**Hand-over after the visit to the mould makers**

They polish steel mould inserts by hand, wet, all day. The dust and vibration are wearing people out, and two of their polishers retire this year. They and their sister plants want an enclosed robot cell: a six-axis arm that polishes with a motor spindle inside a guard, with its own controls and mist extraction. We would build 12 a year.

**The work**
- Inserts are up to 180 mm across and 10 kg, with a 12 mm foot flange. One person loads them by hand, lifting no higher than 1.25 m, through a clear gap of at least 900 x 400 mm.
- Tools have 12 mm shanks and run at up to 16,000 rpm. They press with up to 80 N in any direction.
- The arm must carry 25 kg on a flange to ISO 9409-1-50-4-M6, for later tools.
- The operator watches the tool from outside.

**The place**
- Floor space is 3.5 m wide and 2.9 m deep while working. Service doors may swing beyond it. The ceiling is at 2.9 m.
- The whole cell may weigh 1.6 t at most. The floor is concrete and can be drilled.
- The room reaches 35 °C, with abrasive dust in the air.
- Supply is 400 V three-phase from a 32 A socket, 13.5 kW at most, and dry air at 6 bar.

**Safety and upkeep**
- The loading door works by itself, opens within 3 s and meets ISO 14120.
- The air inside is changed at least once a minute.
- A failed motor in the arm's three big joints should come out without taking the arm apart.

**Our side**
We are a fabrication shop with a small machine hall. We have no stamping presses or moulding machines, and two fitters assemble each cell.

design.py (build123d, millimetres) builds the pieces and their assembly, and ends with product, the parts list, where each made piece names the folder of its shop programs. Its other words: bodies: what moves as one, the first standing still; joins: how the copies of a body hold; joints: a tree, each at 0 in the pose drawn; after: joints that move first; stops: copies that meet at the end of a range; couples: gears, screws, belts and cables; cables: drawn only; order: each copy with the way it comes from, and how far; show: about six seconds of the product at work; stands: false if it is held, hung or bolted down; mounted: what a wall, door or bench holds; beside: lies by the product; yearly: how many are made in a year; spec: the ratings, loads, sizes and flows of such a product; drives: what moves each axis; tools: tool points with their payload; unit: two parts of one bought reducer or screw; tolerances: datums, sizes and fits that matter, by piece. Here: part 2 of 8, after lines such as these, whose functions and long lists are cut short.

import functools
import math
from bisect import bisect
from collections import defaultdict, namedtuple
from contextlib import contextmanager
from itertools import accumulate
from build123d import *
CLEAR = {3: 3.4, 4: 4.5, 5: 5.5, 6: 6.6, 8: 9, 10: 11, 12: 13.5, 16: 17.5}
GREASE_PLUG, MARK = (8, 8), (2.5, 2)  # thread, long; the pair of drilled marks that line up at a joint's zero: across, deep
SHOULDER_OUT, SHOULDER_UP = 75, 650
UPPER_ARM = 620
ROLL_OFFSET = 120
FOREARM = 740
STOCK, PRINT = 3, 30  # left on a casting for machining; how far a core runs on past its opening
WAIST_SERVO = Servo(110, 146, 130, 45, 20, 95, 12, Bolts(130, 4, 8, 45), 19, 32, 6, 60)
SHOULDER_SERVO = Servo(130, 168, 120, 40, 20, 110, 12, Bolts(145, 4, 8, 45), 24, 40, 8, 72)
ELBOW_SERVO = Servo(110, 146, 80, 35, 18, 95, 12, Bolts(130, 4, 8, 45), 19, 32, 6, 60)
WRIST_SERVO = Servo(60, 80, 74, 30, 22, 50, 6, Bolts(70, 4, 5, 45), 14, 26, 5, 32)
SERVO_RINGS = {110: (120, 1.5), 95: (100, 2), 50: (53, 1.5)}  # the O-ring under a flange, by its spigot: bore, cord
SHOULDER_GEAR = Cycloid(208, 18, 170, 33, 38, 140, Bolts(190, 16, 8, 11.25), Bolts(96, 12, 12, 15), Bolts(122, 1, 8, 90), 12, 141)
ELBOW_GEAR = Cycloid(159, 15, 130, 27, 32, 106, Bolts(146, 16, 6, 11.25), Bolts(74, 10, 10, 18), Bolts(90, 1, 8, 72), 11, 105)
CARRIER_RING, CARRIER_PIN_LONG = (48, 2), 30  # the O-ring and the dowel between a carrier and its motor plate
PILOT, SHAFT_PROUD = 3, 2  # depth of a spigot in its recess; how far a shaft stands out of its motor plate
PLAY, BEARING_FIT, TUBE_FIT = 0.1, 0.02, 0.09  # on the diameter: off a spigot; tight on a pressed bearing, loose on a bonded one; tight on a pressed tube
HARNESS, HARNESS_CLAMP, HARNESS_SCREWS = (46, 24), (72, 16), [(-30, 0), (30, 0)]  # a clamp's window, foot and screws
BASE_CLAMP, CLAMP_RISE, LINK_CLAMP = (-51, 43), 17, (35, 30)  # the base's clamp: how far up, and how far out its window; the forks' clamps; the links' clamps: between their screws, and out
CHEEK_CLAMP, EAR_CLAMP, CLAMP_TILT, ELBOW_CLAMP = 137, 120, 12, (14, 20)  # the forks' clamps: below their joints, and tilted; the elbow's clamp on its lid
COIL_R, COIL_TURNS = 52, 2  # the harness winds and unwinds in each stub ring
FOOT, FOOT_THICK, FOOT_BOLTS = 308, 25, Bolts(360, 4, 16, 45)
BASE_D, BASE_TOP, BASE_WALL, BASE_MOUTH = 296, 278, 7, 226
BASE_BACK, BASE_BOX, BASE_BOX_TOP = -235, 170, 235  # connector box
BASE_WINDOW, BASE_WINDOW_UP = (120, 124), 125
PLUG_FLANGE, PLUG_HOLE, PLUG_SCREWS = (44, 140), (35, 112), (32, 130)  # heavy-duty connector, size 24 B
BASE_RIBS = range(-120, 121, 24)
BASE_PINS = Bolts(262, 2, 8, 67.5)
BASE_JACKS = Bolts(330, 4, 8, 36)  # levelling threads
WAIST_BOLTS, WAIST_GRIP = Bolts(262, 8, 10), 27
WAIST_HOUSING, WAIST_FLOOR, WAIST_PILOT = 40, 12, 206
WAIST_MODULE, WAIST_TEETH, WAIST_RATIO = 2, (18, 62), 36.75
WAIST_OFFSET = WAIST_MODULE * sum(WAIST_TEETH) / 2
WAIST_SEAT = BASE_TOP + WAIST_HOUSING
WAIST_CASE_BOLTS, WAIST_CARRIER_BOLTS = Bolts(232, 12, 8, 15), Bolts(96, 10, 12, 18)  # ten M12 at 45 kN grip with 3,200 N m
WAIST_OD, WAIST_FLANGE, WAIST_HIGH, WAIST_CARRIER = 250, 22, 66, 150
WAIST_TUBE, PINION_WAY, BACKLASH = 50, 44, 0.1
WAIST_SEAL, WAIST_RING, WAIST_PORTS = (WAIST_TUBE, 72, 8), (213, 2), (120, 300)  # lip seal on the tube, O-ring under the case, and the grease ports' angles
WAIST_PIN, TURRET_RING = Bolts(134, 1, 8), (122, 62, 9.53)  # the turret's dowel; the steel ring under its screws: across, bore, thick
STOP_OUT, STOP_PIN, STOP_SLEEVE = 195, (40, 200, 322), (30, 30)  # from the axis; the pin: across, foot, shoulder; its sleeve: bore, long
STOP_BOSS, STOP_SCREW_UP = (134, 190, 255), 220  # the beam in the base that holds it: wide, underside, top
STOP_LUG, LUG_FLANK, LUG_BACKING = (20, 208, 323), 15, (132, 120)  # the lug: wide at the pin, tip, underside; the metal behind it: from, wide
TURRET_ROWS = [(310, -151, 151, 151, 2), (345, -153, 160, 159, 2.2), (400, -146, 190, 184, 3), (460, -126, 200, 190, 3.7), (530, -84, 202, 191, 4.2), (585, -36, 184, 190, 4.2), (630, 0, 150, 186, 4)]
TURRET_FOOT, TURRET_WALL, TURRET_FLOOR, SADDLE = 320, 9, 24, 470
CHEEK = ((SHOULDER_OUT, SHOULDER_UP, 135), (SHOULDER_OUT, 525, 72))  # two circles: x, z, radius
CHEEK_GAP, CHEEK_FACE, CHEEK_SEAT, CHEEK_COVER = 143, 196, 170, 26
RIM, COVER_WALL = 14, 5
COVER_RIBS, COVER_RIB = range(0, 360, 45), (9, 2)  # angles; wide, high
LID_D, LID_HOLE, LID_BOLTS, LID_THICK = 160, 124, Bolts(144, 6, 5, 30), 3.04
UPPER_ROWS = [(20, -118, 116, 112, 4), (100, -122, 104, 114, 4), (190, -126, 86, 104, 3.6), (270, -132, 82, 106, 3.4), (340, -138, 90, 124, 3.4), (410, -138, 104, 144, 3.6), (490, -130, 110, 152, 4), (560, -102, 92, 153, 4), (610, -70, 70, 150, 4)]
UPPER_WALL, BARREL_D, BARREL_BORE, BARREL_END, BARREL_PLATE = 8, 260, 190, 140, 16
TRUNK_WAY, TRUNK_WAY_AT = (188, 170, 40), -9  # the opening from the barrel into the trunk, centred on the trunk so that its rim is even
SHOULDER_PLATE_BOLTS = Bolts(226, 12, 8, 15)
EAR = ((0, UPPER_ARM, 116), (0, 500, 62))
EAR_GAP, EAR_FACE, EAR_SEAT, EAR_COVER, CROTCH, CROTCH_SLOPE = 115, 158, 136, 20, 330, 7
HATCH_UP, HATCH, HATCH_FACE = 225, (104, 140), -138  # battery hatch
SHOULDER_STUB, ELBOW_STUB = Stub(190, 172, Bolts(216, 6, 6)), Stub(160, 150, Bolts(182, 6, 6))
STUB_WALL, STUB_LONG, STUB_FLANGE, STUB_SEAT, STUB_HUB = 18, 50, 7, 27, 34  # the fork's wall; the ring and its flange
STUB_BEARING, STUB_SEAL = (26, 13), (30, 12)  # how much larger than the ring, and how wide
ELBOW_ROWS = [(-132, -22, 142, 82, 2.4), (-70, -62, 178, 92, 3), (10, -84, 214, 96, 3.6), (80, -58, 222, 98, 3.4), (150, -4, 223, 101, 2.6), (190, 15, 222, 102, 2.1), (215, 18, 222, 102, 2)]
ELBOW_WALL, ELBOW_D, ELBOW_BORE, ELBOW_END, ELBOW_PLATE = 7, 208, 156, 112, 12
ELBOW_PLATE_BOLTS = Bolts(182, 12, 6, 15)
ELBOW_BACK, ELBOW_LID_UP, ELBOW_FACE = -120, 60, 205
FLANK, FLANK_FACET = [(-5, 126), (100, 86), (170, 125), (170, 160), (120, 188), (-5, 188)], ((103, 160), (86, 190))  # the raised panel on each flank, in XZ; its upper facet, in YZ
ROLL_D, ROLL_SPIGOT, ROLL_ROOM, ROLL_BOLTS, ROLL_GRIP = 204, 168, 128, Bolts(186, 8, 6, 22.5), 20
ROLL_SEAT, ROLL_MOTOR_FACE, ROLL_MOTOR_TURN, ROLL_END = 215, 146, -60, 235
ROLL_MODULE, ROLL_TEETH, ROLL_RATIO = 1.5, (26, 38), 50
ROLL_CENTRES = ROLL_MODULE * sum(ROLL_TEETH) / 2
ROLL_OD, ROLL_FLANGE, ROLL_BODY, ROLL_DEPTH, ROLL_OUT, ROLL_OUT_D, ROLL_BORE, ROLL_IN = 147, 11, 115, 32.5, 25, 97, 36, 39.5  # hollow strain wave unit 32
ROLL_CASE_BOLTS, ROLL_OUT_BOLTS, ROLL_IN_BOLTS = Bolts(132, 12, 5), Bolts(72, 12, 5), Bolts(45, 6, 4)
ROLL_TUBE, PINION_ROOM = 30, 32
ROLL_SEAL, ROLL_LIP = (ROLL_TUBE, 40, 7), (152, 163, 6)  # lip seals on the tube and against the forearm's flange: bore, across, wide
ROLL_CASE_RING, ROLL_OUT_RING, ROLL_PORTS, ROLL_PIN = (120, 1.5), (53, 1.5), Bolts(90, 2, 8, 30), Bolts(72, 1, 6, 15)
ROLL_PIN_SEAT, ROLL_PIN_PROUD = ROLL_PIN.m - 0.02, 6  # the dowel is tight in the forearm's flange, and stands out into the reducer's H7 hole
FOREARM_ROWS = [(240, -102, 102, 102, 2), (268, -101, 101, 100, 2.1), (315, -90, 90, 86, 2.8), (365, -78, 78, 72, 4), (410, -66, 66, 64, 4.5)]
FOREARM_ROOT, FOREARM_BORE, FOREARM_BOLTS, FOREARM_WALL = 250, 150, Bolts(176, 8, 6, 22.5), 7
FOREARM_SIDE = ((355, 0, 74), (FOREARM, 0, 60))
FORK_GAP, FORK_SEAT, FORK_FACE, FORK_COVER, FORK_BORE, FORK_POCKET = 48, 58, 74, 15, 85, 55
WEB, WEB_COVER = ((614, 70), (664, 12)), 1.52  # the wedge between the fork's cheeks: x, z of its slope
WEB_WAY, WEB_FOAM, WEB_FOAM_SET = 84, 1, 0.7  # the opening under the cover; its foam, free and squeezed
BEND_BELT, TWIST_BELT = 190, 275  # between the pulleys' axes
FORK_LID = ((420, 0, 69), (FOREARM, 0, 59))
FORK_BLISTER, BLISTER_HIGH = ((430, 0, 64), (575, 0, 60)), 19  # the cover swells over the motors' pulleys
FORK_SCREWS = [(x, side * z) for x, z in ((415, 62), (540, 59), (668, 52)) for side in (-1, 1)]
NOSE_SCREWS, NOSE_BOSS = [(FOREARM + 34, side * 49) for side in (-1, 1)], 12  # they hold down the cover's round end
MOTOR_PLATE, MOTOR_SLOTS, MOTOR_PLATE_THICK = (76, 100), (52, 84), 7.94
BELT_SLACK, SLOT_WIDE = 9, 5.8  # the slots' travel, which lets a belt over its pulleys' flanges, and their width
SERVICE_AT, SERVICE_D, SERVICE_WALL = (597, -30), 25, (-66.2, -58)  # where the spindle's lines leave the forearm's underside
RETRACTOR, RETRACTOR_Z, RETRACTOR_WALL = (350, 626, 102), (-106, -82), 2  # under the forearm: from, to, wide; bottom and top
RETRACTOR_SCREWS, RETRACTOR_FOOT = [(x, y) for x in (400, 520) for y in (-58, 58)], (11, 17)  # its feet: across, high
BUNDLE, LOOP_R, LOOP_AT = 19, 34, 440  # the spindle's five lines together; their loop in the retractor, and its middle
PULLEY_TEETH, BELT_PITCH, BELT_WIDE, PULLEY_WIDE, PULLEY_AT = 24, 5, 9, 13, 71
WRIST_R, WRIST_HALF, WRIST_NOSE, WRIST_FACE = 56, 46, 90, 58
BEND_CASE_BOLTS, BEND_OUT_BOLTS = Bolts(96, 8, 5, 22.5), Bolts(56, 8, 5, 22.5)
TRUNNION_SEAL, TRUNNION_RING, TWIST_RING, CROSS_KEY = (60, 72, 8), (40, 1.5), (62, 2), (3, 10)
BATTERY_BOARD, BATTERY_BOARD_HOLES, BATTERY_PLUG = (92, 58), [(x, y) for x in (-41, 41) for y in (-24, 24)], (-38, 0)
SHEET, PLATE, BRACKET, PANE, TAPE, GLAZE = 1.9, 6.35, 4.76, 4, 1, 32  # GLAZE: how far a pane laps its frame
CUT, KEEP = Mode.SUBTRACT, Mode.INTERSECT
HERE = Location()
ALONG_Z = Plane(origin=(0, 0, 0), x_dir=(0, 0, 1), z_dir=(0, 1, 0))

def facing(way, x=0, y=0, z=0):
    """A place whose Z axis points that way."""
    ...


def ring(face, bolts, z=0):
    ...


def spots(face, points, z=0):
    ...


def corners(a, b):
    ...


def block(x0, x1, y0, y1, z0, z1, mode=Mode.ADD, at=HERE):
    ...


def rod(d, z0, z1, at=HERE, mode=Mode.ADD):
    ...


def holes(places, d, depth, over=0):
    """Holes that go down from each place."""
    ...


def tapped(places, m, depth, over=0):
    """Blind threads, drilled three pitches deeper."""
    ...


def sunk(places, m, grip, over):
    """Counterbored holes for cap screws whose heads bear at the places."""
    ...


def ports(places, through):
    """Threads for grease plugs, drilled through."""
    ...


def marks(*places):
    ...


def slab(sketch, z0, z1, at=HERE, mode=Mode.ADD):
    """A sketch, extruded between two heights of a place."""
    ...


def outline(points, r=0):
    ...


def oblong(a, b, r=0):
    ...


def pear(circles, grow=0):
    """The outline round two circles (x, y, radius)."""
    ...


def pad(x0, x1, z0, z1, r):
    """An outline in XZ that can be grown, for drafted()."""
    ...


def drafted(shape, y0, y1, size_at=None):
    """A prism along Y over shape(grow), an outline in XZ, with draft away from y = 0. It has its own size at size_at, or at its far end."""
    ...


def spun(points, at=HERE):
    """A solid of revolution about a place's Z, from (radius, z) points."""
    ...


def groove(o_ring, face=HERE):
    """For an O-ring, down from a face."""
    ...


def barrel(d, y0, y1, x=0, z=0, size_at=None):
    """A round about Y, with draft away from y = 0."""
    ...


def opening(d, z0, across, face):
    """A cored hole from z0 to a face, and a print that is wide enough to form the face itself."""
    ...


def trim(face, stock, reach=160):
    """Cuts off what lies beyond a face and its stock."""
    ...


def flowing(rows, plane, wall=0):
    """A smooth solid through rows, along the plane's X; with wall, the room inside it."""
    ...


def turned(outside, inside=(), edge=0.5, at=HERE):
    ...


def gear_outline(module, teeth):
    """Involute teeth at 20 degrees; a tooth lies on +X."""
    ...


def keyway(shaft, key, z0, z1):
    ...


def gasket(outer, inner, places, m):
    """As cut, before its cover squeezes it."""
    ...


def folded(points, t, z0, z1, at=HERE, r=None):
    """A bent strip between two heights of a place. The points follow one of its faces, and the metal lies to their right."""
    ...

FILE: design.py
def make_pulley(bore):
    """HTD 5M with two flanges; the set screw goes through its teeth."""
    tips = PULLEY_TEETH * BELT_PITCH / (2 * math.pi) - 0.58
    with BuildPart() as pulley:
        with BuildSketch(Plane.XY.offset(1.5)):
            Circle(tips)
            with PolarLocations(tips, PULLEY_TEETH):
                SlotOverall(4.4, 3.3, mode=CUT)
        extrude(amount=PULLEY_WIDE - 3)
        rod(42, 0, 1.5)
        rod(42, PULLEY_WIDE - 1.5, PULLEY_WIDE)
        rod(bore, 0, PULLEY_WIDE, mode=CUT)
        keyway(bore, WRIST_SERVO.key if bore == WRIST_SERVO.shaft else CROSS_KEY[0], 0, PULLEY_WIDE)
        holes([facing("+X", 20, 0, PULLEY_WIDE / 2)], 4, 16)
    return pulley.part


def make_belt(centres):
    """HTD 5M, from a pulley at the origin to one along +X; drawn to the land between its teeth"""
    pitch = PULLEY_TEETH * BELT_PITCH / (2 * math.pi)
    with BuildPart() as belt:
        with BuildSketch(Plane.XY.offset(-BELT_WIDE / 2)):
            with Locations((centres / 2, 0)):
                SlotCenterToCenter(centres, 2 * (pitch + 1.17))
                SlotCenterToCenter(centres, 2 * (pitch - 0.57), mode=CUT)
        extrude(amount=BELT_WIDE)
    return belt.part


def make_shaft_seal(bore, od, wide):
    """DIN 3760; its open side is z = 0."""
    case = min(2.5, (od - bore) / 6)
    with BuildPart() as seal:
        add(spun([(od / 2, 0), (od / 2, wide), (bore / 2 + 0.6 * case, wide), (bore / 2, 3), (bore / 2 + 0.8 * case, 1.5), (bore / 2 + 1.6 * case, wide - 2), (od / 2 - case, wide - 2), (od / 2 - case, 0)]))
    return seal.part


def make_face_seal():
    """Its lip leans outward, and runs on the face at its full width."""
    bore, od, wide = ROLL_LIP
    with BuildPart() as seal:
        add(spun([(bore / 2, 0), (od / 2, 0), (od / 2, 3), (bore / 2 + 2.5, 3), (od / 2 - 0.5, wide - 0.6), (od / 2 - 1, wide), (bore / 2, 3.4)]))
    return seal.part


# ---------------------------------------------------------------- base and waist
BASE_REAR = facing("-X", BASE_BACK, 0, BASE_WINDOW_UP)
BASE_SCREWS = corners(BASE_WINDOW[0] + 20, BASE_WINDOW[1] + 20)
STOP_SCREW = facing("-X", BASE_BACK, 0, STOP_SCREW_UP)
BASE_PLUGS = [(-21, 0), (33, 0)]
WAIST_SCREWS = [place for place in ring(HERE, WAIST_BOLTS) if place.position.X > -100]  # none over the motor
WAIST_MOTOR = Pos(-WAIST_OFFSET, 0, BASE_TOP)


def upright(x, a, b, r, z0, z1):
    """A rounded block at x whose top is a by b, with 1 degree of draft."""
    grown = lambda grow: Pos(x, 0) * oblong(a + 2 * grow, b + 2 * grow, r + grow)
    return Solid.make_loft([Pos(0, 0, z) * grown((z1 - z) * 0.019).face().outer_wire() for z in (z0, z1)], ruled=True)


def base_skin(stock=0):
    with BuildPart() as skin:
        add(upright(0, FOOT, FOOT, 22, -3, FOOT_THICK))
        add(spun([(0, 0), (BASE_D / 2 - 1, 0), (BASE_D / 2 - 6.5, BASE_TOP + 3), (0, BASE_TOP + 3)]))
        add([upright(BASE_D / 2 - 8, 15, 10, 3, 5, BASE_TOP - 8).rotate(Axis.Z, angle) for angle in BASE_RIBS])
        add(upright(BASE_BACK + 60, 150, BASE_BOX, 10, -3, BASE_BOX_TOP))
        add(upright(BASE_BACK + 57, 110, STOP_BOSS[0] - 6, 14, STOP_BOSS[1], STOP_BOSS[2]))
        add(upright(-100, 104, 134, 22, 5, BASE_TOP + 3))
        if not stock:
            block(-300, 300, -300, 300, 0, BASE_TOP, KEEP)
    return skin.part


def base_core():
    inner = BASE_D / 2 - BASE_WALL
    with BuildPart() as core:
        add(spun([(0, -PRINT), (inner - 3, -PRINT), (inner - 1, -3), (inner - 6, BASE_TOP - 48), (BASE_MOUTH / 2, BASE_TOP - 26), (BASE_MOUTH / 2, BASE_TOP + 3), (BASE_MOUTH / 2 - 2, BASE_TOP + PRINT), (0, BASE_TOP + PRINT)]))
        add(upright(-WAIST_OFFSET, 115, 115, 16, 30, BASE_TOP + 12))  # the motor hangs here
        slab(Pos(BASE_BACK + 72, 0) * oblong(120, BASE_BOX - 16, 8), 12, BASE_BOX_TOP - 8)
        block(BASE_BACK, STOP_PIN[0] - 5 - STOP_OUT, -BASE_BOX / 2, BASE_BOX / 2, *STOP_BOSS[1:], CUT)
        slab(oblong(*BASE_WINDOW, 10), -20, 1, BASE_REAR)
        add(upright(BASE_BACK - 10, 50, BASE_BOX + 20, 5, -3, BASE_BOX_TOP + 10).split(Plane.YZ.offset(BASE_BACK), Keep.BOTTOM))
    return core.part


def make_base():
    with BuildPart() as base:
        add(base_skin())
        add(base_core(), mode=CUT)
        holes(ring(HERE, FOOT_BOLTS, FOOT_THICK), CLEAR[16], FOOT_THICK)
        holes(ring(HERE, BASE_JACKS, FOOT_THICK), 8, FOOT_THICK)
        tapped([Pos(0, 0, BASE_TOP) * place for place in WAIST_SCREWS], 10, 16)
        holes(ring(HERE, BASE_PINS, BASE_TOP), 8, 50)
        holes(spots(BASE_REAR, BASE_SCREWS[:2]), 6, 13)
        tapped(spots(BASE_REAR, BASE_SCREWS[2:]), 6, 13)
        rod(STOP_PIN[0], STOP_PIN[1], STOP_BOSS[2], Pos(-STOP_OUT, 0), CUT)
        holes([STOP_SCREW], 8, -BASE_BACK - STOP_OUT)
    return base.part


BASE_PLATE = oblong(BASE_WINDOW[0] + 40, BASE_WINDOW[1] + 40, 8)
BASE_CLAMP_AT = Pos(BASE_CLAMP[0], 0) * Rot(0, 0, 90)


def make_connector_plate():
    with BuildPart() as plate:
        slab(BASE_PLATE, 0, BRACKET)
        holes(spots(HERE, BASE_SCREWS, BRACKET), CLEAR[6], BRACKET)
        holes(spots(BASE_CLAMP_AT, HARNESS_SCREWS, BRACKET), CLEAR[5], BRACKET)
        for x, y in BASE_PLUGS:
            slab(Pos(x, y) * oblong(*PLUG_HOLE, 3), 0, BRACKET, mode=CUT)
            holes(spots(Pos(x, y, BRACKET), corners(*PLUG_SCREWS)), 4, BRACKET)
    return plate.part


def make_connector_gasket():
    return gasket(BASE_PLATE, oblong(BASE_WINDOW[0] + 2, BASE_WINDOW[1] + 2, 10), spots(HERE, BASE_SCREWS), 6)


def harness_clamp(rise):
    """The harness runs along Y through its window; its two halves and their rubber lining are drawn as one"""
    with BuildSketch(mode=Mode.PRIVATE) as face:
        add(Pos(0, (rise + CLAMP_RISE) / 2) * oblong(HARNESS_CLAMP[0], rise + CLAMP_RISE, 1))
        add(Pos(0, rise) * oblong(*HARNESS, 5), mode=CUT)
    slab(face.sketch, -HARNESS_CLAMP[1] / 2, HARNESS_CLAMP[1] / 2, facing("-Y"))


def make_harness_clamp():
    with BuildPart() as clamp:
        harness_clamp(CLAMP_RISE)
        sunk(spots(HERE, HARNESS_SCREWS, 8), 5, 8, 2 * CLAMP_RISE)
    return clamp.part


def make_base_harness_clamp():
    with BuildPart() as clamp:
        harness_clamp(BASE_CLAMP[1])
        holes(spots(facing("-Z"), HARNESS_SCREWS), 5, 12)
    return clamp.part


def make_link_clamp():
    """It takes a coil's moving end, so that no plug is twisted."""
    with BuildPart() as clamp:
        harness_clamp(LINK_CLAMP[1])
        holes(spots(facing("-Z"), LINK_SCREWS), 6, 13)
    return clamp.part


def make_base_connector():
    """A keyed socket of six modules, with its hooded plug."""
    with BuildPart() as plug:
        slab(oblong(*PLUG_FLANGE, 4), 0, 4)
        slab(oblong(PLUG_HOLE[0] - 1, PLUG_HOLE[1] - 2, 3), -14, 0)
        slab(oblong(PLUG_FLANGE[0] - 1, 120, 5), 4, 58)
        rod(40, 58, 72)
        holes(spots(HERE, corners(*PLUG_SCREWS), 4), CLEAR[4], 4)
    return plug.part


WAIST_HOUSING_STEPS = [(BASE_D, 0, WAIST_HOUSING)], [(WAIST_TUBE - TUBE_FIT, 0, WAIST_FLOOR), (WAIST_PILOT, WAIST_FLOOR, WAIST_HOUSING)]

WAIST_PLUGS = [Rot(0, 0, angle) * facing("+X", BASE_D / 2, 0, WAIST_FLOOR + 5.5) for angle in WAIST_PORTS]


def make_waist_housing():
    under = facing("-Z", -WAIST_OFFSET)
    with BuildPart() as housing:
        turned(*WAIST_HOUSING_STEPS)
        holes([under], WAIST_SERVO.spigot, PILOT + 0.5)
        holes([under], PINION_WAY, WAIST_FLOOR + 0.01)
        holes([place for place in ring(under, WAIST_SERVO.bolts) if place.position.X > -100], 8, WAIST_FLOOR)
        tapped([place for place in ring(under, WAIST_SERVO.bolts) if place.position.X < -100], 8, 16)
        sunk([Pos(0, 0, WAIST_GRIP) * place for place in WAIST_SCREWS], 10, WAIST_GRIP, WAIST_HOUSING)
        tapped(ring(HERE, WAIST_CASE_BOLTS, WAIST_HOUSING), 8, 16)
        holes(ring(HERE, BASE_PINS, WAIST_HOUSING), 8, WAIST_HOUSING)
        groove(SERVO_RINGS[WAIST_SERVO.spigot], under)
        ports(WAIST_PLUGS, (BASE_D - WAIST_PILOT) / 2 + 1)
        marks(facing("-Y", 0, -BASE_D / 2, WAIST_HOUSING - 5))
    return housing.part


WAIST_STOP_STEPS = [(STOP_PIN[0] - PLAY, *STOP_PIN[1:]), (STOP_SLEEVE[0] - PLAY, STOP_PIN[2], STOP_PIN[2] + STOP_SLEEVE[1])], []


def make_waist_stop():
    with BuildPart() as stop:
        turned(*WAIST_STOP_STEPS, edge=1)
    return stop.part


def make_stop_sleeve():
    bore, long = STOP_SLEEVE
    with BuildPart() as sleeve:
        turned([(STOP_PIN[0], 0, long)], [(bore, 0, long)])
    return sleeve.part


def make_turret_ring():
    """It spreads the screws' force over the casting."""
    across, bore, thick = TURRET_RING
    with BuildPart() as plate:
        rod(across, 0, thick)
        rod(bore, 0, thick, mode=CUT)
        holes(ring(HERE, WAIST_CARRIER_BOLTS, thick), CLEAR[WAIST_CARRIER_BOLTS.m], thick)
    return plate.part


WAIST_TUBE_STEPS = [(WAIST_TUBE, 0, 124)], [(WAIST_TUBE - 5, 0, 124)]


def make_waist_tube():
    with BuildPart() as tube:
        turned(*WAIST_TUBE_STEPS)
    return tube.part


def pinion_steps(servo, module, teeth, hub, face):
    """Hub from z = 0, then the toothed part."""
    return [(servo.shaft + 12, 0, hub), (module * (teeth + 2), hub, hub + face)], [(servo.shaft, 0, hub + face)]


def pinion(servo, module, teeth, hub, face):
    with BuildPart() as gear:
        turned(*pinion_steps(servo, module, teeth, hub, face), edge=0.3)
        with BuildPart(mode=Mode.PRIVATE) as blank:
            slab(gear_outline(module, teeth), hub, hub + face)
            rod(servo.shaft + 13, -1, hub)
        add(blank.part, mode=KEEP)
        keyway(servo.shaft, servo.key, 0, hub + face)
        holes([facing("+Y", 0, servo.shaft / 2 + 6, hub / 2)], 5, 7.5)
    return gear.part


WAIST_PINION = (WAIST_SERVO, WAIST_MODULE, WAIST_TEETH[0], 11, 17)
ROLL_PINION = (WRIST_SERVO, ROLL_MODULE, ROLL_TEETH[0], 12, 12)


def make_waist_pinion():
    return pinion(*WAIST_PINION)


def make_roll_pinion():
    return pinion(*ROLL_PINION)


# ---------------------------------------------------------------- turret
def pear_screws(circles, count):
    """Cover screws along the middle of a pear's rim, in XZ."""
    (x, top, big), (_, low, small) = circles
    angles = [-25 + 230 * k / (count - 3) for k in range(count - 2)]
    return [(x + (big - RIM / 2) * math.cos(math.radians(a)), top + (big - RIM / 2) * math.sin(math.radians(a))) for a in angles] + \
           [(x + side * 0.6 * (small - RIM / 2), low - 0.8 * (small - RIM / 2)) for side in (-1, 1)]


def on_side(side, y, points):
    """Places on a face that looks to the left (1) or right (-1), from points in XZ."""
    return [facing("+Y" if side > 0 else "-Y", x, side * y, z) for x, z in points]


def side_pocket(circles, side, floor, face, rim=RIM):
    return drafted(lambda grow: pear(circles, grow - rim), side * floor, side * (face + 12), face)


def stub_pilot(stub):
    return stub.d + 4


def stub_flange(stub):
    return stub.bolts.pcd + 14


def stub_fit(stub, size):
    """The bore, diameter and width of a ring's bearing or seal."""
    return stub.d, stub.d + size[0], size[1]


def joint_seats(at, gear, stub, gap, seat):
    """Seats and threads for the reducer and the stub ring; at is the joint, Z to the left."""
    rod(gear.od + 4, -seat - 8, -seat, at, CUT)
    rod(gear.body, -seat, 2 - gap, at, CUT)
    holes(ring(at * facing("-Z", z=-seat), gear.case_bolts), gear.case_bolts.m, seat - gap + 0.5)
    rod(stub_flange(stub) + 4, gap + STUB_WALL, gap + STUB_WALL + 8, at, CUT)
    rod(stub_pilot(stub), gap - 2, gap + STUB_WALL, at, CUT)
    holes(ring(at, stub.bolts, gap + STUB_WALL), stub.bolts.m, STUB_WALL + 0.5)


def fork_clamp(x, z, below, gap):
    """The foot of the harness's clamp under a joint; its window aims at the coil, over the ring's flange."""
    lean = math.degrees(math.asin(COIL_R / below))
    return Pos(x, gap + STUB_WALL + CLAMP_RISE, z - below) * Rot(0, lean, 0) * facing("+Y") * Rot(-CLAMP_TILT, 0, 0) * Pos(0, 0, -CLAMP_RISE)


def clamp_boss(foot, deep):
    """Left out of a core."""
    slab(oblong(HARNESS_CLAMP[0] + 6, HARNESS_CLAMP[1] + 6, 5), -deep, 0, foot, CUT)


SHOULDER = facing("+Y", SHOULDER_OUT, 0, SHOULDER_UP)
TURRET_SEAT = WAIST_SEAT + WAIST_HIGH
CHEEK_CLAMP_AT = fork_clamp(SHOULDER_OUT, SHOULDER_UP, CHEEK_CLAMP, CHEEK_GAP)


def saddle(grow):
    """The room in which the upper arm swings, in XZ."""
    return outline([(-190 - grow, SADDLE - grow), (82 + 0.47 * grow, SADDLE - grow), (200, SADDLE - 141 - 1.56 * grow), (245 + grow, SADDLE - 141 - 1.56 * grow), (245 + grow, 815 + grow), (-190 - grow, 815 + grow)], 12)


def stop_lug():
    """A keel on the turret's nose; its back slopes with the saddle, clear of the lowered arm."""
    (wide, tip, low), root = STOP_LUG, LUG_BACKING[0]
    half = lambda x: wide / 2 + (STOP_OUT - x) * math.tan(math.radians(LUG_FLANK))
    side = lambda grow: outline([(root + 3, low - grow), (tip + grow, low - grow), (tip + grow, low + 20 + grow), (root + 16, low + 90 + grow), (root - 4, low + 88)], 4)
    with BuildPart(mode=Mode.PRIVATE) as lug:
        add(drafted(side, -32, 32))
        slab(outline([(x, end * half(x)) for x, end in ((root - 10, -1), (tip + 5, -1), (tip + 5, 1), (root - 10, 1))]), low - 5, low + 100, mode=KEEP)
    return lug.part


def turret_skin(stock=0):
    with BuildPart() as skin:
        add(flowing(TURRET_ROWS, ALONG_Z))
        add(drafted(lambda grow: pear(CHEEK, grow), -CHEEK_FACE - stock, CHEEK_FACE + stock, CHEEK_FACE))
        add(drafted(pad(SHOULDER_OUT + 100, SHOULDER_OUT + CHEEK[0][2] + 2, SHOULDER_UP - 40, SHOULDER_UP + 50, 3), 6 - CHEEK_FACE, CHEEK_FACE - 6))  # a flat pad on each cheek's rim
        add(stop_lug())
        trim(facing("-Z", z=TURRET_FOOT), stock, 175)
    return skin.part


def turret_core():
    with BuildPart() as core:
        add(flowing(TURRET_ROWS, ALONG_Z, TURRET_WALL))
        add(drafted(lambda grow: saddle(TURRET_WALL + grow / 2), -CHEEK_GAP - TURRET_WALL, CHEEK_GAP + TURRET_WALL), mode=CUT)
        block(-200, 250, -220, 220, TURRET_SEAT - STOCK, TURRET_SEAT + TURRET_FLOOR, CUT)
        block(-200, 250, -220, 220, SHOULDER_UP - 112, 700, CUT)
        block(-200, 250, -220, 220, 300, TURRET_FOOT + 8, CUT)
        add(opening(BASE_D - 14, -10, BASE_D + 24, facing("-Z", z=TURRET_FOOT)))
        block(LUG_BACKING[0], BASE_D / 2 + 30, -LUG_BACKING[1] / 2, LUG_BACKING[1] / 2, STOP_LUG[2], TURRET_SEAT, CUT)
        rod(WAIST_TUBE + 8, TURRET_SEAT - 10, TURRET_SEAT + 30)
        add(drafted(lambda grow: saddle(grow / 2), -CHEEK_GAP, CHEEK_GAP))
        rod(LID_D + 2, SADDLE - 4, SADDLE, mode=CUT)  # the lid's seat
        rod(LID_HOLE, SADDLE - 30, SADDLE + 10)
        add(side_pocket(CHEEK, -1, CHEEK_SEAT + 3, CHEEK_FACE))
        add(side_pocket(CHEEK, 1, CHEEK_GAP + STUB_WALL + 3, CHEEK_FACE))
        rod(SHOULDER_GEAR.body - 6, -CHEEK_SEAT - 5, 5 - CHEEK_GAP, SHOULDER)
        rod(stub_pilot(SHOULDER_STUB) - 6, CHEEK_GAP - 5, CHEEK_GAP + STUB_WALL + 5, SHOULDER)
        clamp_boss(CHEEK_CLAMP_AT, 13)
        add(stop_lug(), mode=CUT)
    return core.part


def make_turret():
    with BuildPart() as turret:
        add(turret_skin())
        add(turret_core(), mode=CUT)
        joint_seats(SHOULDER, SHOULDER_GEAR, SHOULDER_STUB, CHEEK_GAP, CHEEK_SEAT)
        for side in (-1, 1):
            tapped(on_side(side, CHEEK_FACE, pear_screws(CHEEK, 7)), 5, 11)
        tapped(spots(CHEEK_CLAMP_AT, HARNESS_SCREWS), 5, 11)
        rod(WAIST_CARRIER, TURRET_SEAT - 6, TURRET_SEAT, mode=CUT)
        holes(ring(HERE, WAIST_CARRIER_BOLTS, TURRET_SEAT + TURRET_FLOOR), CLEAR[WAIST_CARRIER_BOLTS.m], TURRET_FLOOR)
        holes(ring(HERE, WAIST_PIN, TURRET_SEAT + TURRET_FLOOR), WAIST_PIN.m + PLAY, TURRET_FLOOR)  # the dowel clocks it, and the recess centres it
        marks(facing("-Y", 0, -BASE_D / 2 - 5, TURRET_FOOT + 5), facing("-X", SHOULDER_OUT - CHEEK[0][2] - 1, CHEEK_GAP + 6, SHOULDER_UP))
        holes(ring(HERE, LID_BOLTS, SADDLE), 5, TURRET_WALL + 3, 1)
    return turret.part


def make_round_lid():
    with BuildPart() as lid:
        rod(LID_D, 0, LID_THICK)
        holes(ring(HERE, LID_BOLTS, LID_THICK), CLEAR[5], LID_THICK)
    return lid.part


def make_lid_gasket():
    return gasket(Face(Wire.make_circle(LID_D / 2)), Face(Wire.make_circle(LID_HOLE / 2 + 1)), ring(HERE, LID_BOLTS), 5)


def dome(circles, z0, z1, inset0, inset1):
    """A pear-shaped dish that curves in from inset0 at z0 to about four fifths of the way to inset1 at z1."""
    stations = [(z0 + (z1 - z0) * math.sin(t), inset0 + (inset1 - inset0) * (0.15 * math.sin(t) + 0.85 * (1 - math.cos(t)))) for t in (0, 0.35, 0.7, 1.05, 1.35)]
    stations[-1] = (z1, stations[-1][1])
    return Solid.make_loft([Pos(0, 0, z) * pear(circles, -inset).outer_wire() for z, inset in stations])


def tapered(circles, *stations):
    """A pear with straight flanks between stations (z, inset)."""
    return Solid.make_loft([Pos(0, 0, z) * pear(circles, -inset).outer_wire() for z, inset in stations], ruled=True)


def centred(circles):
    x, y, _ = circles[0]
    return [(a - x, b - y, r) for a, b, r in circles]


def side_cover_skin(circles, high, stock=0):
    """A dished cover; its joint face is z = 0, and the joint's axis the origin."""
    shape, boss = centred(circles), 0.42 * circles[0][2]
    with BuildPart() as skin:
        add(dome(shape, 0, high, 1, 26))
        add(spun([(0, high - 4), (boss + 4, high - 4), (boss + 4, high), (boss, high + 3), (0, high + 3)]))
        wide, proud = COVER_RIB
        long = circles[0][2] - boss - 28
        rib = Solid.make_loft([Pos(boss + long / 2, 0, z) * oblong(long - slim, wide - slim, 2).face().outer_wire() for z, slim in ((high - 1, 0), (high + proud, 2))], ruled=True)
        add([rib.rotate(Axis.Z, angle) for angle in COVER_RIBS])
        if stock:
            add(tapered(shape, (-stock, 0.8), (0, 1)))
    return skin.part


def side_cover_core(circles, high):
    shape, boss = centred(circles), 0.42 * circles[0][2]
    with BuildPart() as core:
        add(dome(shape, -4, high - COVER_WALL, RIM - 1, 30))
        add(spun([(0, high - 8), (boss + 2, high - 8), (boss + 2, high - COVER_WALL), (boss - 2, high + 3 - COVER_WALL), (0, high + 3 - COVER_WALL)]))
        add(tapered(shape, (-PRINT, RIM + 1), (-4, RIM - 1)))
    return core.part


def side_cover(circles, high):
    x, y, _ = circles[0]
    with BuildPart() as cover:
        add(side_cover_skin(circles, high))
        add(side_cover_core(circles, high), mode=CUT)
        sunk([Pos(a - x, b - y, 7) for a, b in pear_screws(circles, 7)], 5, 7, high)
    return cover.part


def make_cheek_cover():
    return side_cover(CHEEK, CHEEK_COVER)


def make_ear_cover():
    return side_cover(EAR, EAR_COVER)


def side_gasket(circles):
    x, y, _ = circles[0]
    return gasket(pear(centred(circles), -1), pear(centred(circles), 1 - RIM), [Pos(a - x, b - y) for a, b in pear_screws(circles, 7)], 5)


def make_cheek_gasket():
    return side_gasket(CHEEK)


def make_ear_gasket():
    return side_gasket(EAR)


def stub_steps(stub):
    """The flange seats on z = 0."""
    return [(stub.d + BEARING_FIT, -STUB_LONG, -STUB_WALL), (stub_pilot(stub) - PLAY, -STUB_WALL, 0), (stub_flange(stub), 0, STUB_FLANGE)], [(stub.bore, -STUB_LONG, STUB_FLANGE)]


def make_stub_ring(stub):
    with BuildPart() as axle:
        turned(*stub_steps(stub), edge=1)
        holes(ring(HERE, stub.bolts, STUB_FLANGE), CLEAR[stub.bolts.m], STUB_FLANGE)
        holes(ring(HERE, stub.bolts._replace(n=2, start=30), STUB_FLANGE), stub.bolts.m, STUB_FLANGE)  # threads that draw it out
    return axle.part


def motor_plate_steps(gear, servo, d, bore, rim):
    """The reducer's side is z = 0, the motor's above it."""
    thick = servo.reach - SHAFT_PROUD
    return [(d - 2, 0, rim), (bore - PLAY, rim, thick)], [(gear.carrier, 0, PILOT), (servo.shaft + 16, PILOT, thick - 4), (servo.spigot, thick - 4, thick)]


SHOULDER_PLATE = (SHOULDER_GEAR, SHOULDER_SERVO, BARREL_D, BARREL_BORE, BARREL_PLATE)
ELBOW_MOTOR_PLATE = (ELBOW_GEAR, ELBOW_SERVO, ELBOW_D, ELBOW_BORE, ELBOW_PLATE)


def motor_plate(gear, servo, d, bore, rim, bolts):
    out = facing("-Z")
    with BuildPart() as plate:
        turned(*motor_plate_steps(gear, servo, d, bore, rim))
        sunk(ring(out, bolts, -bolts.m - 0.5), bolts.m, rim, bolts.m + 0.5)
        holes(ring(out, gear.carrier_bolts), gear.carrier_bolts.m, servo.reach)
        holes(ring(out, gear.pin, -PILOT), gear.pin.m + PLAY, CARRIER_PIN_LONG / 2 + 3)  # the dowel clocks it, and the recess centres it
        tapped(ring(HERE, servo.bolts, servo.reach - SHAFT_PROUD), 8, 16)
        groove(SERVO_RINGS[servo.spigot], Pos(0, 0, servo.reach - SHAFT_PROUD))
    return plate.part


def make_shoulder_motor_plate():
    return motor_plate(*SHOULDER_PLATE, SHOULDER_PLATE_BOLTS)


def make_elbow_motor_plate():
    return motor_plate(*ELBOW_MOTOR_PLATE, ELBOW_PLATE_BOLTS)


# ---------------------------------------------------------------- upper arm and elbow
JOINT = facing("+Y")
ELBOW = facing("+Y", 0, 0, UPPER_ARM)
HATCH_AT = facing("-X", HATCH_FACE, 0, HATCH_UP)
HATCH_SCREWS = corners(HATCH[1] - 18, HATCH[0] - 18)
EAR_CLAMP_AT = fork_clamp(0, UPPER_ARM, EAR_CLAMP, EAR_GAP)
PAD_FACE, PAD_THICK = 112, 24  # the pad on the left flank, with the harness's clamp behind it
LINK_CLAMP_AT, LINK_SCREWS = Pos(-25, PAD_FACE - PAD_THICK, 210) * Rot(0, -16, 0) * facing("-Y"), [(-LINK_CLAMP[0] / 2, 0), (LINK_CLAMP[0] / 2, 0)]
CLAMP_PAD = [(place.position.X, place.position.Z) for place in spots(LINK_CLAMP_AT, LINK_SCREWS)]


def barrel_room(d, bore, end, plate, wall, stub):
    """The core of a joint's barrel: open to the right for the motor plate, and to the left for the stub ring."""
    right, inner, shoulder = plate - end, d / 2 - wall, (stub.d + STUB_BEARING[0]) / 2 - 4
    return spun([(0, right - PRINT), (bore / 2 - 5, right - PRINT), (bore / 2 - 3, right - 3), (bore / 2 - 3, right + 10), (inner - 8, right + 28), (inner + 2, right + 40), (inner + 2, end - STUB_HUB - 16),
                 (shoulder, end - STUB_HUB), (shoulder, end + 3), (shoulder - 2, end + PRINT), (0, end + PRINT)], JOINT)


def barrel_seats(bore, end, plate, bolts, stub):
    rod(bore, plate - end - 1, plate - end + 22, JOINT, CUT)
    tapped(ring(facing("-Y", y=plate - end), bolts), bolts.m, 2 * bolts.m)
    rod(stub.d + STUB_BEARING[0] - BEARING_FIT, end - STUB_SEAT, end + 1, JOINT, CUT)
    rod(stub.d + STUB_SEAL[0], end - STUB_SEAL[1] - 1, end + 1, JOINT, CUT)


def fork_room(grow):
    """The gap between the upper arm's ears, with its round bottom."""
    half, deep = EAR_GAP + grow, 135
    with BuildPart(mode=Mode.PRIVATE) as gap:
        with BuildSketch(Plane.YZ.rotated((0, -CROTCH_SLOPE, 0))):
            with Locations((0, CROTCH + deep)):
                Ellipse(half, deep + grow)
                Rectangle(2 * half, 400, align=(Align.CENTER, Align.MIN))
        extrude(amount=280, both=True)
        add(drafted(pad(-150, 150, CROTCH - 40, UPPER_ARM + 145, 20), -140, 140), mode=KEEP)
    return gap.part


def upper_arm_skin(stock=0):
    with BuildPart() as skin:
        add(flowing(UPPER_ROWS, ALONG_Z))
        add(barrel(BARREL_D, BARREL_PLATE - BARREL_END - stock, BARREL_END + stock, size_at=BARREL_END))
        add(drafted(lambda grow: pear(EAR, grow), -EAR_FACE - stock, EAR_FACE + stock, EAR_FACE))
        add(drafted(pad(HATCH_FACE - 8, -60, HATCH_UP - HATCH[1] / 2, HATCH_UP + HATCH[1] / 2, 6), -HATCH[0] / 2, HATCH[0] / 2))
        add(drafted(lambda grow: pear([(*CLAMP_PAD[0], 14), (*CLAMP_PAD[1], 14)], grow), 60, PAD_FACE))
        block(HATCH_FACE - 30, HATCH_FACE - stock, -60, 60, HATCH_UP - 75, HATCH_UP + 75, CUT)
    return skin.part


def upper_arm_core():
    with BuildPart() as core:
        add(flowing(UPPER_ROWS, ALONG_Z, UPPER_WALL))
        add(fork_room(UPPER_WALL), mode=CUT)
        block(-150, 150, -170, 170, UPPER_ARM - 88, UPPER_ARM + 50, CUT)
        block(-150, 150, -170, 170, 0, 108, CUT)
        clamp_boss(LINK_CLAMP_AT, PAD_THICK)
        add(barrel_room(BARREL_D, BARREL_BORE, BARREL_END, BARREL_PLATE, UPPER_WALL, SHOULDER_STUB))
        slab(Pos(TRUNK_WAY_AT, 0) * oblong(*TRUNK_WAY), 40, 112)
        add(drafted(pad(HATCH_FACE - PRINT, -70, HATCH_UP - 50, HATCH_UP + 50, 8), -33, 33))
        add(fork_room(0))
        for side, seat in ((-1, EAR_SEAT), (1, EAR_GAP + STUB_WALL)):
            add(side_pocket(EAR, side, seat + STOCK, EAR_FACE))
            add(side_pocket(EAR, side, EAR_GAP + UPPER_WALL + 3, EAR_FACE, RIM + 0.5).split(Plane.XY.offset(UPPER_ARM - 89), Keep.BOTTOM))  # the cables' way down
        add(drafted(pad(HATCH_FACE - PRINT - 5, HATCH_FACE + 5, HATCH_UP - 85, HATCH_UP + 85, 8), -65, 65).split(Plane.YZ.offset(HATCH_FACE - STOCK), Keep.BOTTOM))
        rod(ELBOW_GEAR.body - 6, -EAR_SEAT - 5, 5 - EAR_GAP, ELBOW)
        rod(stub_pilot(ELBOW_STUB) - 6, EAR_GAP - 5, EAR_GAP + STUB_WALL + 5, ELBOW)
        clamp_boss(EAR_CLAMP_AT, 13)
    return core.part


def make_upper_arm():
    with BuildPart() as arm:
        add(upper_arm_skin())
        add(upper_arm_core(), mode=CUT)
        barrel_seats(BARREL_BORE, BARREL_END, BARREL_PLATE, SHOULDER_PLATE_BOLTS, SHOULDER_STUB)
        joint_seats(ELBOW, ELBOW_GEAR, ELBOW_STUB, EAR_GAP, EAR_SEAT)
        for side in (-1, 1):
            tapped(on_side(side, EAR_FACE, pear_screws(EAR, 7)), 5, 11)
        tapped(spots(HATCH_AT, HATCH_SCREWS), 5, 8)
        tapped(spots(EAR_CLAMP_AT, HARNESS_SCREWS), 5, 11)
        holes(on_side(1, PAD_FACE, CLAMP_PAD), CLEAR[6], PAD_THICK)
        marks(facing("-X", -BARREL_D / 2, BARREL_END - 6, 0), facing("-X", -EAR[0][2] - 1, EAR_GAP + 6, UPPER_ARM))
    return arm.part


def make_battery_lid():
    with BuildPart() as lid:
        slab(oblong(HATCH[1], HATCH[0], 6), 0, LID_THICK)
        holes(spots(HERE, HATCH_SCREWS, LID_THICK), CLEAR[5], LID_THICK)
        holes(spots(HERE, BATTERY_BOARD_HOLES, LID_THICK), 3, LID_THICK)
    return lid.part


def make_battery_gasket():
    return gasket(oblong(HATCH[1], HATCH[0], 6), oblong(HATCH[1] - 36, HATCH[0] - 36, 6), spots(HERE, HATCH_SCREWS), 5)


ROLL = facing("+X", 0, 0, ROLL_OFFSET)
ELBOW_REAR = facing("-X", ELBOW_BACK, 0, ELBOW_LID_UP)


def make_elbow_lid():
    """It carries the harness's clamp."""
    with BuildPart() as lid:
        add(make_round_lid())
        holes(spots(Pos(*ELBOW_CLAMP), LINK_SCREWS, LID_THICK), CLEAR[6], LID_THICK)
    return lid.part


def flank_panels(wall=0):
    (out, low), (back, top) = FLANK_FACET
    edge = lambda grow: Face(outline(FLANK, 12).face().outer_wire().offset_2d(grow - wall - 0.01))
    half = [(out - wall, 60), (out - wall, low - 0.3 * wall), (back - 1.15 * wall, top)]
    with BuildPart(mode=Mode.PRIVATE) as panels:
        add(drafted(edge, -out - 1, out + 1))
        slab(outline(half + [(-y, z) for y, z in half[::-1]]), -20, ELBOW_FACE, Plane.YZ.location, KEEP)
    return panels.part


def elbow_pads(wall=0):
    """The pad on its top and the boss on its left flank; with wall, the rooms under them."""
    return [drafted(pad(12 + wall, 138 - wall, 190, 225 - wall, 8), wall - 48, 48 - wall),
            drafted(lambda grow: Pos(132, 84) * Rot(0, 0, 28) * Pos(0, -wall / 2) * oblong(50 - 2 * wall + 2 * grow, 58 - 3 * wall + 2 * grow, 8 + grow), 60, 106 - wall)]


def elbow_skin(stock=0):
    with BuildPart() as skin:
        add(flowing(ELBOW_ROWS, Plane.XZ))
        add(flank_panels())
        add(barrel(ELBOW_D, ELBOW_PLATE - ELBOW_END - stock, ELBOW_END + stock, size_at=ELBOW_END))
        add(elbow_pads())
        add(drafted(lambda grow: Pos(128, 14) * Rot(0, 0, 28) * oblong(120 + 2 * grow, 14 + 2 * grow, 5 + grow), -98, 98))  # stop rib
        add(drafted(lambda grow: Pos(132, 84) * Rot(0, 0, 28) * Pos(-9, -14) * oblong(22 + 2 * grow, 22 + 2 * grow, 3 + grow), 60, 110))
        trim(ROLL * Pos(0, 0, ELBOW_FACE), stock, 125)
        trim(ELBOW_REAR, stock, 110)
    return skin.part


def elbow_core():
    with BuildPart() as core:
        add(flowing(ELBOW_ROWS, Plane.XZ, ELBOW_WALL))
        add(flank_panels(ELBOW_WALL))
        add(elbow_pads(ELBOW_WALL))  # cored to an even wall
        block(ELBOW_FACE - 20, 300, -120, 120, -20, 240, CUT)
        block(-150, ELBOW_BACK + 12, -120, 120, -60, 200, CUT)
        rod(ELBOW_D - 4, -ELBOW_END, ELBOW_PLATE - ELBOW_END + 20, JOINT, CUT)
        rod(ELBOW_D - 4, ELBOW_END - STUB_HUB, ELBOW_END, JOINT, CUT)
        add(barrel_room(ELBOW_D, ELBOW_BORE, ELBOW_END, ELBOW_PLATE, ELBOW_WALL, ELBOW_STUB))
        add(opening(ROLL_SPIGOT - 2 * STOCK, 130 - ELBOW_FACE, ROLL_D + 16, ROLL * Pos(0, 0, ELBOW_FACE)))
        add(opening(LID_HOLE, -30, LID_D + 50, ELBOW_REAR))
    return core.part


def make_elbow():
    with BuildPart() as elbow:
        add(elbow_skin())
        add(elbow_core(), mode=CUT)
        barrel_seats(ELBOW_BORE, ELBOW_END, ELBOW_PLATE, ELBOW_PLATE_BOLTS, ELBOW_STUB)
        rod(ROLL_SPIGOT, ROLL_ROOM, ELBOW_FACE + 1, ROLL, CUT)
        tapped(ring(ROLL, ROLL_BOLTS, ELBOW_FACE), 6, 12)
        holes(ring(ELBOW_REAR, LID_BOLTS), 5, 13)
        marks(facing("-X", -ELBOW_D / 2, ELBOW_END - 6, 0))
    return elbow.part


ROLL_MOTOR = Rot(0, 0, ROLL_MOTOR_TURN) * Pos(ROLL_CENTRES, 0, ROLL_MOTOR_FACE)
ROLL_WALL, ROLL_LIP_SEAT = ROLL_MOTOR_FACE + 10, ROLL_END + 2 - ROLL_LIP[2]

ROLL_HOUSING_STEPS = ([(ROLL_SPIGOT - 2, ROLL_MOTOR_FACE, ELBOW_FACE - 12), (ROLL_SPIGOT - PLAY, ELBOW_FACE - 12, ELBOW_FACE), (ROLL_D, ELBOW_FACE, ROLL_END)],
                      [(ROLL_TUBE + 3, ROLL_MOTOR_FACE, ROLL_WALL - ROLL_SEAL[2]), (ROLL_SEAL[1], ROLL_WALL - ROLL_SEAL[2], ROLL_WALL), (ROLL_BODY, ROLL_WALL, ROLL_SEAT),
                       (ROLL_OD + 3, ROLL_SEAT, ROLL_LIP_SEAT), (ROLL_LIP[1], ROLL_LIP_SEAT, ROLL_END)])
ROLL_PLUGS = [place * facing("-Z") for place in ring(HERE, ROLL_PORTS, ROLL_MOTOR_FACE)]


def make_roll_housing():
    back = ROLL_MOTOR * Rot(180, 0, 0)
    with BuildPart() as housing:
        turned(*ROLL_HOUSING_STEPS)
        holes([back], WRIST_SERVO.spigot, PINION_ROOM)
        inner = lambda place: math.hypot(place.position.X, place.position.Y) < ROLL_CENTRES
        holes([place for place in ring(back, WRIST_SERVO.bolts) if inner(place)], 5, 10)
        tapped([place for place in ring(back, WRIST_SERVO.bolts) if not inner(place)], 5, 11)
        tapped(ring(HERE, ROLL_CASE_BOLTS, ROLL_SEAT), 5, 10)
        sunk(ring(HERE, ROLL_BOLTS, ELBOW_FACE + ROLL_GRIP), 6, ROLL_GRIP, 11)
        groove(SERVO_RINGS[WRIST_SERVO.spigot], back)
        holes(ROLL_PLUGS, GREASE_PLUG[0], ROLL_WALL - ROLL_MOTOR_FACE)
        marks(facing("-X", -ROLL_D / 2, 0, ROLL_END - 5))
    return housing.part


ROLL_WHEEL_STEPS = [(ROLL_MODULE * (ROLL_TEETH[1] + 2), 0, 12), (ROLL_BORE - PLAY, 12, 15)], [(ROLL_TUBE + 2, 0, 15)]


def make_roll_wheel():
    with BuildPart() as wheel:
        turned(*ROLL_WHEEL_STEPS, edge=0.3)
        slab(gear_outline(ROLL_MODULE, ROLL_TEETH[1]), -1, 16, mode=KEEP)
        holes(ring(HERE, ROLL_IN_BOLTS, 12), CLEAR[4], 12)
    return wheel.part


ROLL_FACE = ROLL_SEAT + ROLL_OUT
FOREARM_FLANGE_STEPS = ([(ROLL_D, ROLL_END + 2, FOREARM_ROOT), (FOREARM_BORE - PLAY, FOREARM_ROOT, FOREARM_ROOT + 4)],
                        [(ROLL_OUT_D, ROLL_END + 2, ROLL_FACE), (48, ROLL_FACE, ROLL_FACE + 2), (ROLL_TUBE - TUBE_FIT, ROLL_FACE + 2, FOREARM_ROOT + 4)])


def make_forearm_flange():
    with BuildPart() as flange:
        turned(*FOREARM_FLANGE_STEPS)
        holes(ring(HERE, ROLL_OUT_BOLTS, FOREARM_ROOT + 4), CLEAR[5], 15)
        sunk(ring(facing("-Z", z=FOREARM_ROOT - 6), FOREARM_BOLTS), 6, 6, 8)
        holes(ring(HERE, ROLL_PIN, FOREARM_ROOT + 4), ROLL_PIN_SEAT, 15)
        marks(facing("-X", -ROLL_D / 2, 0, ROLL_END + 7))
    return flange.part


ROLL_TUBE_STEPS = [(ROLL_TUBE, ROLL_MOTOR_FACE + 2, FOREARM_ROOT + 4)], [(ROLL_TUBE - 3, ROLL_MOTOR_FACE + 2, FOREARM_ROOT + 4)]


def make_roll_tube():
    with BuildPart() as tube:
        turned(*ROLL_TUBE_STEPS)
    return tube.part


# ---------------------------------------------------------------- forearm
BEND = facing("+Y", FOREARM, 0, 0)
FOREARM_END = facing("-X", FOREARM_ROOT)
BEND_MOTOR, TWIST_MOTOR = FOREARM - BEND_BELT, FOREARM - TWIST_BELT
WEB_SLOPE = math.degrees(math.atan2(WEB[1][0] - WEB[0][0], WEB[0][1] - WEB[1][1]))
WEB_SCREWS = [Rot(turn, 0, 0) * Pos(WEB[1][0], y, WEB[1][1]) * Rot(0, 90 - WEB_SLOPE, 0) * Pos(-54, 0, 0) for turn in (0, 180) for y in (-30, 30)]
FOREARM_PADS = ((400, 470, 30), (548, 572, 30))  # on its back: x from, x to, half width


def fork_gap(grow):
    (x0, z0), (x1, z1) = WEB
    far = z0 + 25
    return outline([(x1 - (x1 - x0) * (far - z1) / (z0 - z1) - grow, far + grow), (x1 - grow, z1), (x1 - grow, -z1), (x1 - (x1 - x0) * (far - z1) / (z0 - z1) - grow, -far - grow),
                    (FOREARM + 90 + grow, -far - grow), (FOREARM + 90 + grow, far + grow)])


def back_of_forearm(x):
    (x0, _, r0), (x1, _, r1) = FOREARM_SIDE
    return r0 + (r1 - r0) * (x - x0) / (x1 - x0)


RETRACTOR_FEET = [facing("-Z", x, y, 1 - round(back_of_forearm(x))) for x, y in RETRACTOR_SCREWS]


def forearm_skin(stock=0):
    with BuildPart() as skin:
        add(drafted(lambda grow: pear(FOREARM_SIDE, grow), -FORK_FACE, FORK_FACE))
        if stock:
            add(drafted(lambda grow: pear(FORK_LID, grow), -FORK_FACE - stock, FORK_FACE + stock, FORK_FACE - 10))
        add(flowing(FOREARM_ROWS, Plane.XZ))
        for x0, x1, half in FOREARM_PADS:
            add(drafted(pad(x0, x1, 55, back_of_forearm(x0) + 4, 2), -half, half))
        for x, z in NOSE_SCREWS:
            add(barrel(NOSE_BOSS, -FORK_FACE - stock, FORK_FACE + stock, x, z, FORK_FACE))
        trim(FOREARM_END, stock, 125)
    return skin.part


def forearm_core():
    with BuildPart() as core:
        add(flowing(FOREARM_ROWS, Plane.XZ, FOREARM_WALL))
        block(200, FOREARM_ROOT + 18, -120, 120, -120, 120, CUT)
        block(382, 450, -120, 120, -120, 120, CUT)
        add(opening(FOREARM_BORE - 2 * STOCK, -20, ROLL_D + 16, FOREARM_END))
        high = lambda x: back_of_forearm(x) - FOREARM_WALL + 1
        way = WEB_WAY / 2
        slab(outline([(340, high(340)), (340, -high(340)), (592, -high(592)), (614, -way), (630, -way), (658, -9), (658, 9), (630, way), (614, way), (592, high(592))]),
             -FORK_GAP, FORK_GAP, facing("-Y"))
        block(614, 690, -way, way, -way, way)  # it leaves a lip for the web's seal
        slab(fork_gap(0), -FORK_GAP, FORK_GAP, facing("-Y"))
        add(drafted(pad(FOREARM + 60, FOREARM + 100, -100, 100, 5), -FORK_GAP, FORK_GAP))
        rod(SERVICE_D + 7, SERVICE_WALL[1], -30, Pos(*SERVICE_AT))  # the grommet's seat
        rod(FORK_BORE - 6, -FORK_SEAT - 5, FORK_SEAT + 5, BEND)
        for x in (BEND_MOTOR, TWIST_MOTOR):
            slab(Pos(x, 0) * oblong(70, 66, 6), -FORK_SEAT - 5, FORK_SEAT + 5, facing("-Y"))
        slab(Pos(TWIST_MOTOR - 45, 0) * oblong(40, 44, 6), FORK_GAP - 5, FORK_SEAT + 5, facing("-Y"))  # a finger reaches the J6 motor's plug here
        for side in (-1, 1):
            add(drafted(lambda grow: fork_pocket(grow - 2), side * (FORK_SEAT + 3), side * (FORK_FACE + 12), FORK_FACE))
    return core.part


def fork_pocket(grow=0):
    """The belt's room in a cheek, in XZ, with bosses for the cover's screws."""
    with BuildSketch(mode=Mode.PRIVATE) as pocket:
        add(pear([(FORK_LID[0][0] + 25, 0, FORK_POCKET), (FOREARM, 0, FORK_POCKET)], grow))
        with Locations(*FORK_SCREWS[-2:]):
            Circle(7 - grow, mode=CUT)
        fillet(pocket.vertices().filter_by(lambda v: abs(v.X - FORK_SCREWS[-1][0]) < 15), 8)
    return pocket.sketch


def make_forearm():
    with BuildPart() as arm:
        add(forearm_skin())
        add(forearm_core(), mode=CUT)
        rod(FOREARM_BORE, -20, 1, FOREARM_END, CUT)
        tapped(ring(FOREARM_END, FOREARM_BOLTS), 6, 12)
        rod(FORK_BORE, -FORK_SEAT, FORK_SEAT, BEND, CUT)
        for side, motor in ((-1, BEND_MOTOR), (1, TWIST_MOTOR)):
            slab(fork_pocket(), -side * FORK_SEAT, -side * (FORK_FACE + 1), facing("-Y"), CUT)
            slab(pear(FORK_LID, 1), -side * FORK_FACE, -side * (FORK_FACE + 8), facing("-Y"), CUT)
            tapped(on_side(side, FORK_FACE, FORK_SCREWS + NOSE_SCREWS), 4, 8)
            holes(on_side(side, FORK_SEAT, [(motor + x, z) for x, z in corners(*MOTOR_SLOTS)]), 5, FORK_SEAT - FORK_GAP + 0.5)
            holes(ring(*on_side(side, FORK_SEAT, [(FOREARM, 0)]), BEND_CASE_BOLTS), 5, FORK_SEAT - FORK_GAP + 0.5)
        x0, x1, half = FOREARM_PADS[1]
        tapped([Pos((x0 + x1) / 2, side * (half - 8), back_of_forearm(x0) + 4) for side in (-1, 1)], 4, 5, 1)
        marks(Pos(FOREARM, FORK_GAP + 5, back_of_forearm(FOREARM)))
        tapped(WEB_SCREWS, 4, 7)
        holes([facing("-Z", *SERVICE_AT, SERVICE_WALL[0])], SERVICE_D, 10, 4)
        holes(RETRACTOR_FEET, RETRACTOR_FOOT[0] + 1, 0, 4)
        tapped(RETRACTOR_FEET, 5, 9.5)
    return arm.part


FORK_SHAPE, BLISTER_SHAPE = [[(x - FOREARM, z, r) for x, z, r in circles] for circles in (FORK_LID, FORK_BLISTER)]


def fork_cover_skin(stock=0):
    """Its joint face is z = 0, and the wrist's axis the origin."""
    with BuildPart() as skin:
        add(tapered(FORK_SHAPE, (-stock, -0.03 * stock), (4, 0.3), (FORK_COVER + 1, 25)))
        add(tapered(BLISTER_SHAPE, (4, 0), (BLISTER_HIGH, 16)))
        for x, z in NOSE_SCREWS:
            add(spun([(0, -stock), (NOSE_BOSS / 2 + 0.03 * stock, -stock), (NOSE_BOSS / 2 - 0.3, 8), (0, 8)], Pos(x - FOREARM, z)))
    return skin.part


def fork_cover_core():
    with BuildPart() as core:
        add(tapered(FORK_SHAPE, (-PRINT, 12), (-4, 10), (3, 11), (FORK_COVER - 3, 28)))
        add(tapered(BLISTER_SHAPE, (3, 11), (BLISTER_HIGH - 4, 19)))
        for x, z in FORK_SCREWS[-2:]:
            rod(14, -2, FORK_COVER, Pos(x - FOREARM, z), CUT)
    return core.part


def make_fork_cover():
    with BuildPart() as cover:
        add(fork_cover_skin())
        add(fork_cover_core(), mode=CUT)
        sunk([Pos(x - FOREARM, z, 4) for x, z in FORK_SCREWS + NOSE_SCREWS], 4, 4, FORK_COVER)
    return cover.part


def fork_face(grow=0):
    """What a belt's cover lies on, in XZ."""
    with BuildSketch(mode=Mode.PRIVATE) as face:
        add(pear(FORK_LID, grow))
        with Locations(*NOSE_SCREWS):
            Circle(NOSE_BOSS / 2 + 3 * grow)
    return face.sketch


def make_fork_gasket():
    return gasket(Pos(-FOREARM, 0) * fork_face(), Pos(-FOREARM, 0) * fork_pocket(), [Pos(x - FOREARM, z) for x, z in FORK_SCREWS + NOSE_SCREWS], 4)


def make_service_grommet():
    """It grips the spindle's five lines; their five bores are drawn as one"""
    out, inner = SERVICE_WALL
    with BuildPart() as grommet:
        turned([(SERVICE_D + 4, out - 2, out), (SERVICE_D, out, inner), (SERVICE_D + 1.5, inner, inner + 2)], [(BUNDLE, out - 2, inner + 2)])
    return grommet.part


def make_retractor():
    """The lines come in through its clamp, and its sprung slider draws their loop back; the slider is left out"""
    (rear, front, wide), (low, top), wall = RETRACTOR, RETRACTOR_Z, RETRACTOR_WALL
    (x, y), (across, high), middle = SERVICE_AT, RETRACTOR_FOOT, (low + top) / 2
    mouth = facing("+X", front, y + 2 * LOOP_R, middle)
    with BuildPart() as case:
        slab(Pos((rear + front) / 2, 0) * oblong(front - rear, wide, 14), low, top)
        slab(Pos(x - 6, y) * oblong(44, 30, 12), top, SERVICE_WALL[0] - 3)
        turned([(top - low, -14, 4)], at=mouth)
        for foot in RETRACTOR_FEET:
            rod(across, 0, high, foot)
            block(-3, 3, *[math.copysign(y, foot.position.Y) for y in (4.6, 8)], high - 8, high + 10, at=foot)
            rod(CLEAR[5], 0, high, foot, CUT)
        slab(Pos((rear + front) / 2, 0) * oblong(front - rear - 2 * wall, wide - 2 * wall, 12), low + wall, top - wall, mode=CUT)
        slab(Pos(x - 6, y) * oblong(40, 26, 10), middle, SERVICE_WALL[0] - 5, mode=CUT)
        rod(BUNDLE + 1, middle, SERVICE_WALL[0], Pos(x, y), CUT)
        add(spun([(0, -20), (BUNDLE / 2 + 0.5, -20), (BUNDLE / 2 + 0.5, 0), (BUNDLE / 2 + 2, 4), (0, 4)], mouth), mode=CUT)
    return case.part


def make_belt_motor_plate():
    """Slotted, to set the belt's tension."""
    with BuildPart() as plate:
        with BuildSketch():
            add(oblong(*MOTOR_PLATE, 6))
            Circle(WRIST_SERVO.spigot / 2 + 0.15, mode=CUT)
            with Locations(*corners(*MOTOR_SLOTS)):
                SlotCenterToCenter(BELT_SLACK, SLOT_WIDE, mode=CUT)
        extrude(amount=MOTOR_PLATE_THICK)
        holes(ring(HERE, WRIST_SERVO.bolts, MOTOR_PLATE_THICK), 5, MOTOR_PLATE_THICK)
    return plate.part


def web_sheet(off, thick):
    """It follows the wedge, off away from it."""
    slope = math.radians(WEB_SLOPE)
    x, z = WEB[1][0] + off, WEB[1][1] + off * math.tan(slope / 2)
    far = (x - 62 * math.sin(slope), z + 62 * math.cos(slope))
    with BuildPart() as sheet:
        folded([(far[0], -far[1]), (x, -z), (x, z), far], thick, 1 - FORK_GAP, FORK_GAP - 1, facing("-Y"), WEB_COVER + off - WEB_FOAM_SET)
        holes([place * Pos(0, 0, 3) for place in WEB_SCREWS], CLEAR[4], 4)
    return sheet.part


def make_web_cover():
    """Closes the forearm between its cheeks."""
    return web_sheet(WEB_FOAM_SET, WEB_COVER)


def make_web_seal():
    return web_sheet(WEB_FOAM_SET - WEB_FOAM, WEB_FOAM)


# ---------------------------------------------------------------- wrist and tool head
TWIST = facing("+X", WRIST_FACE)
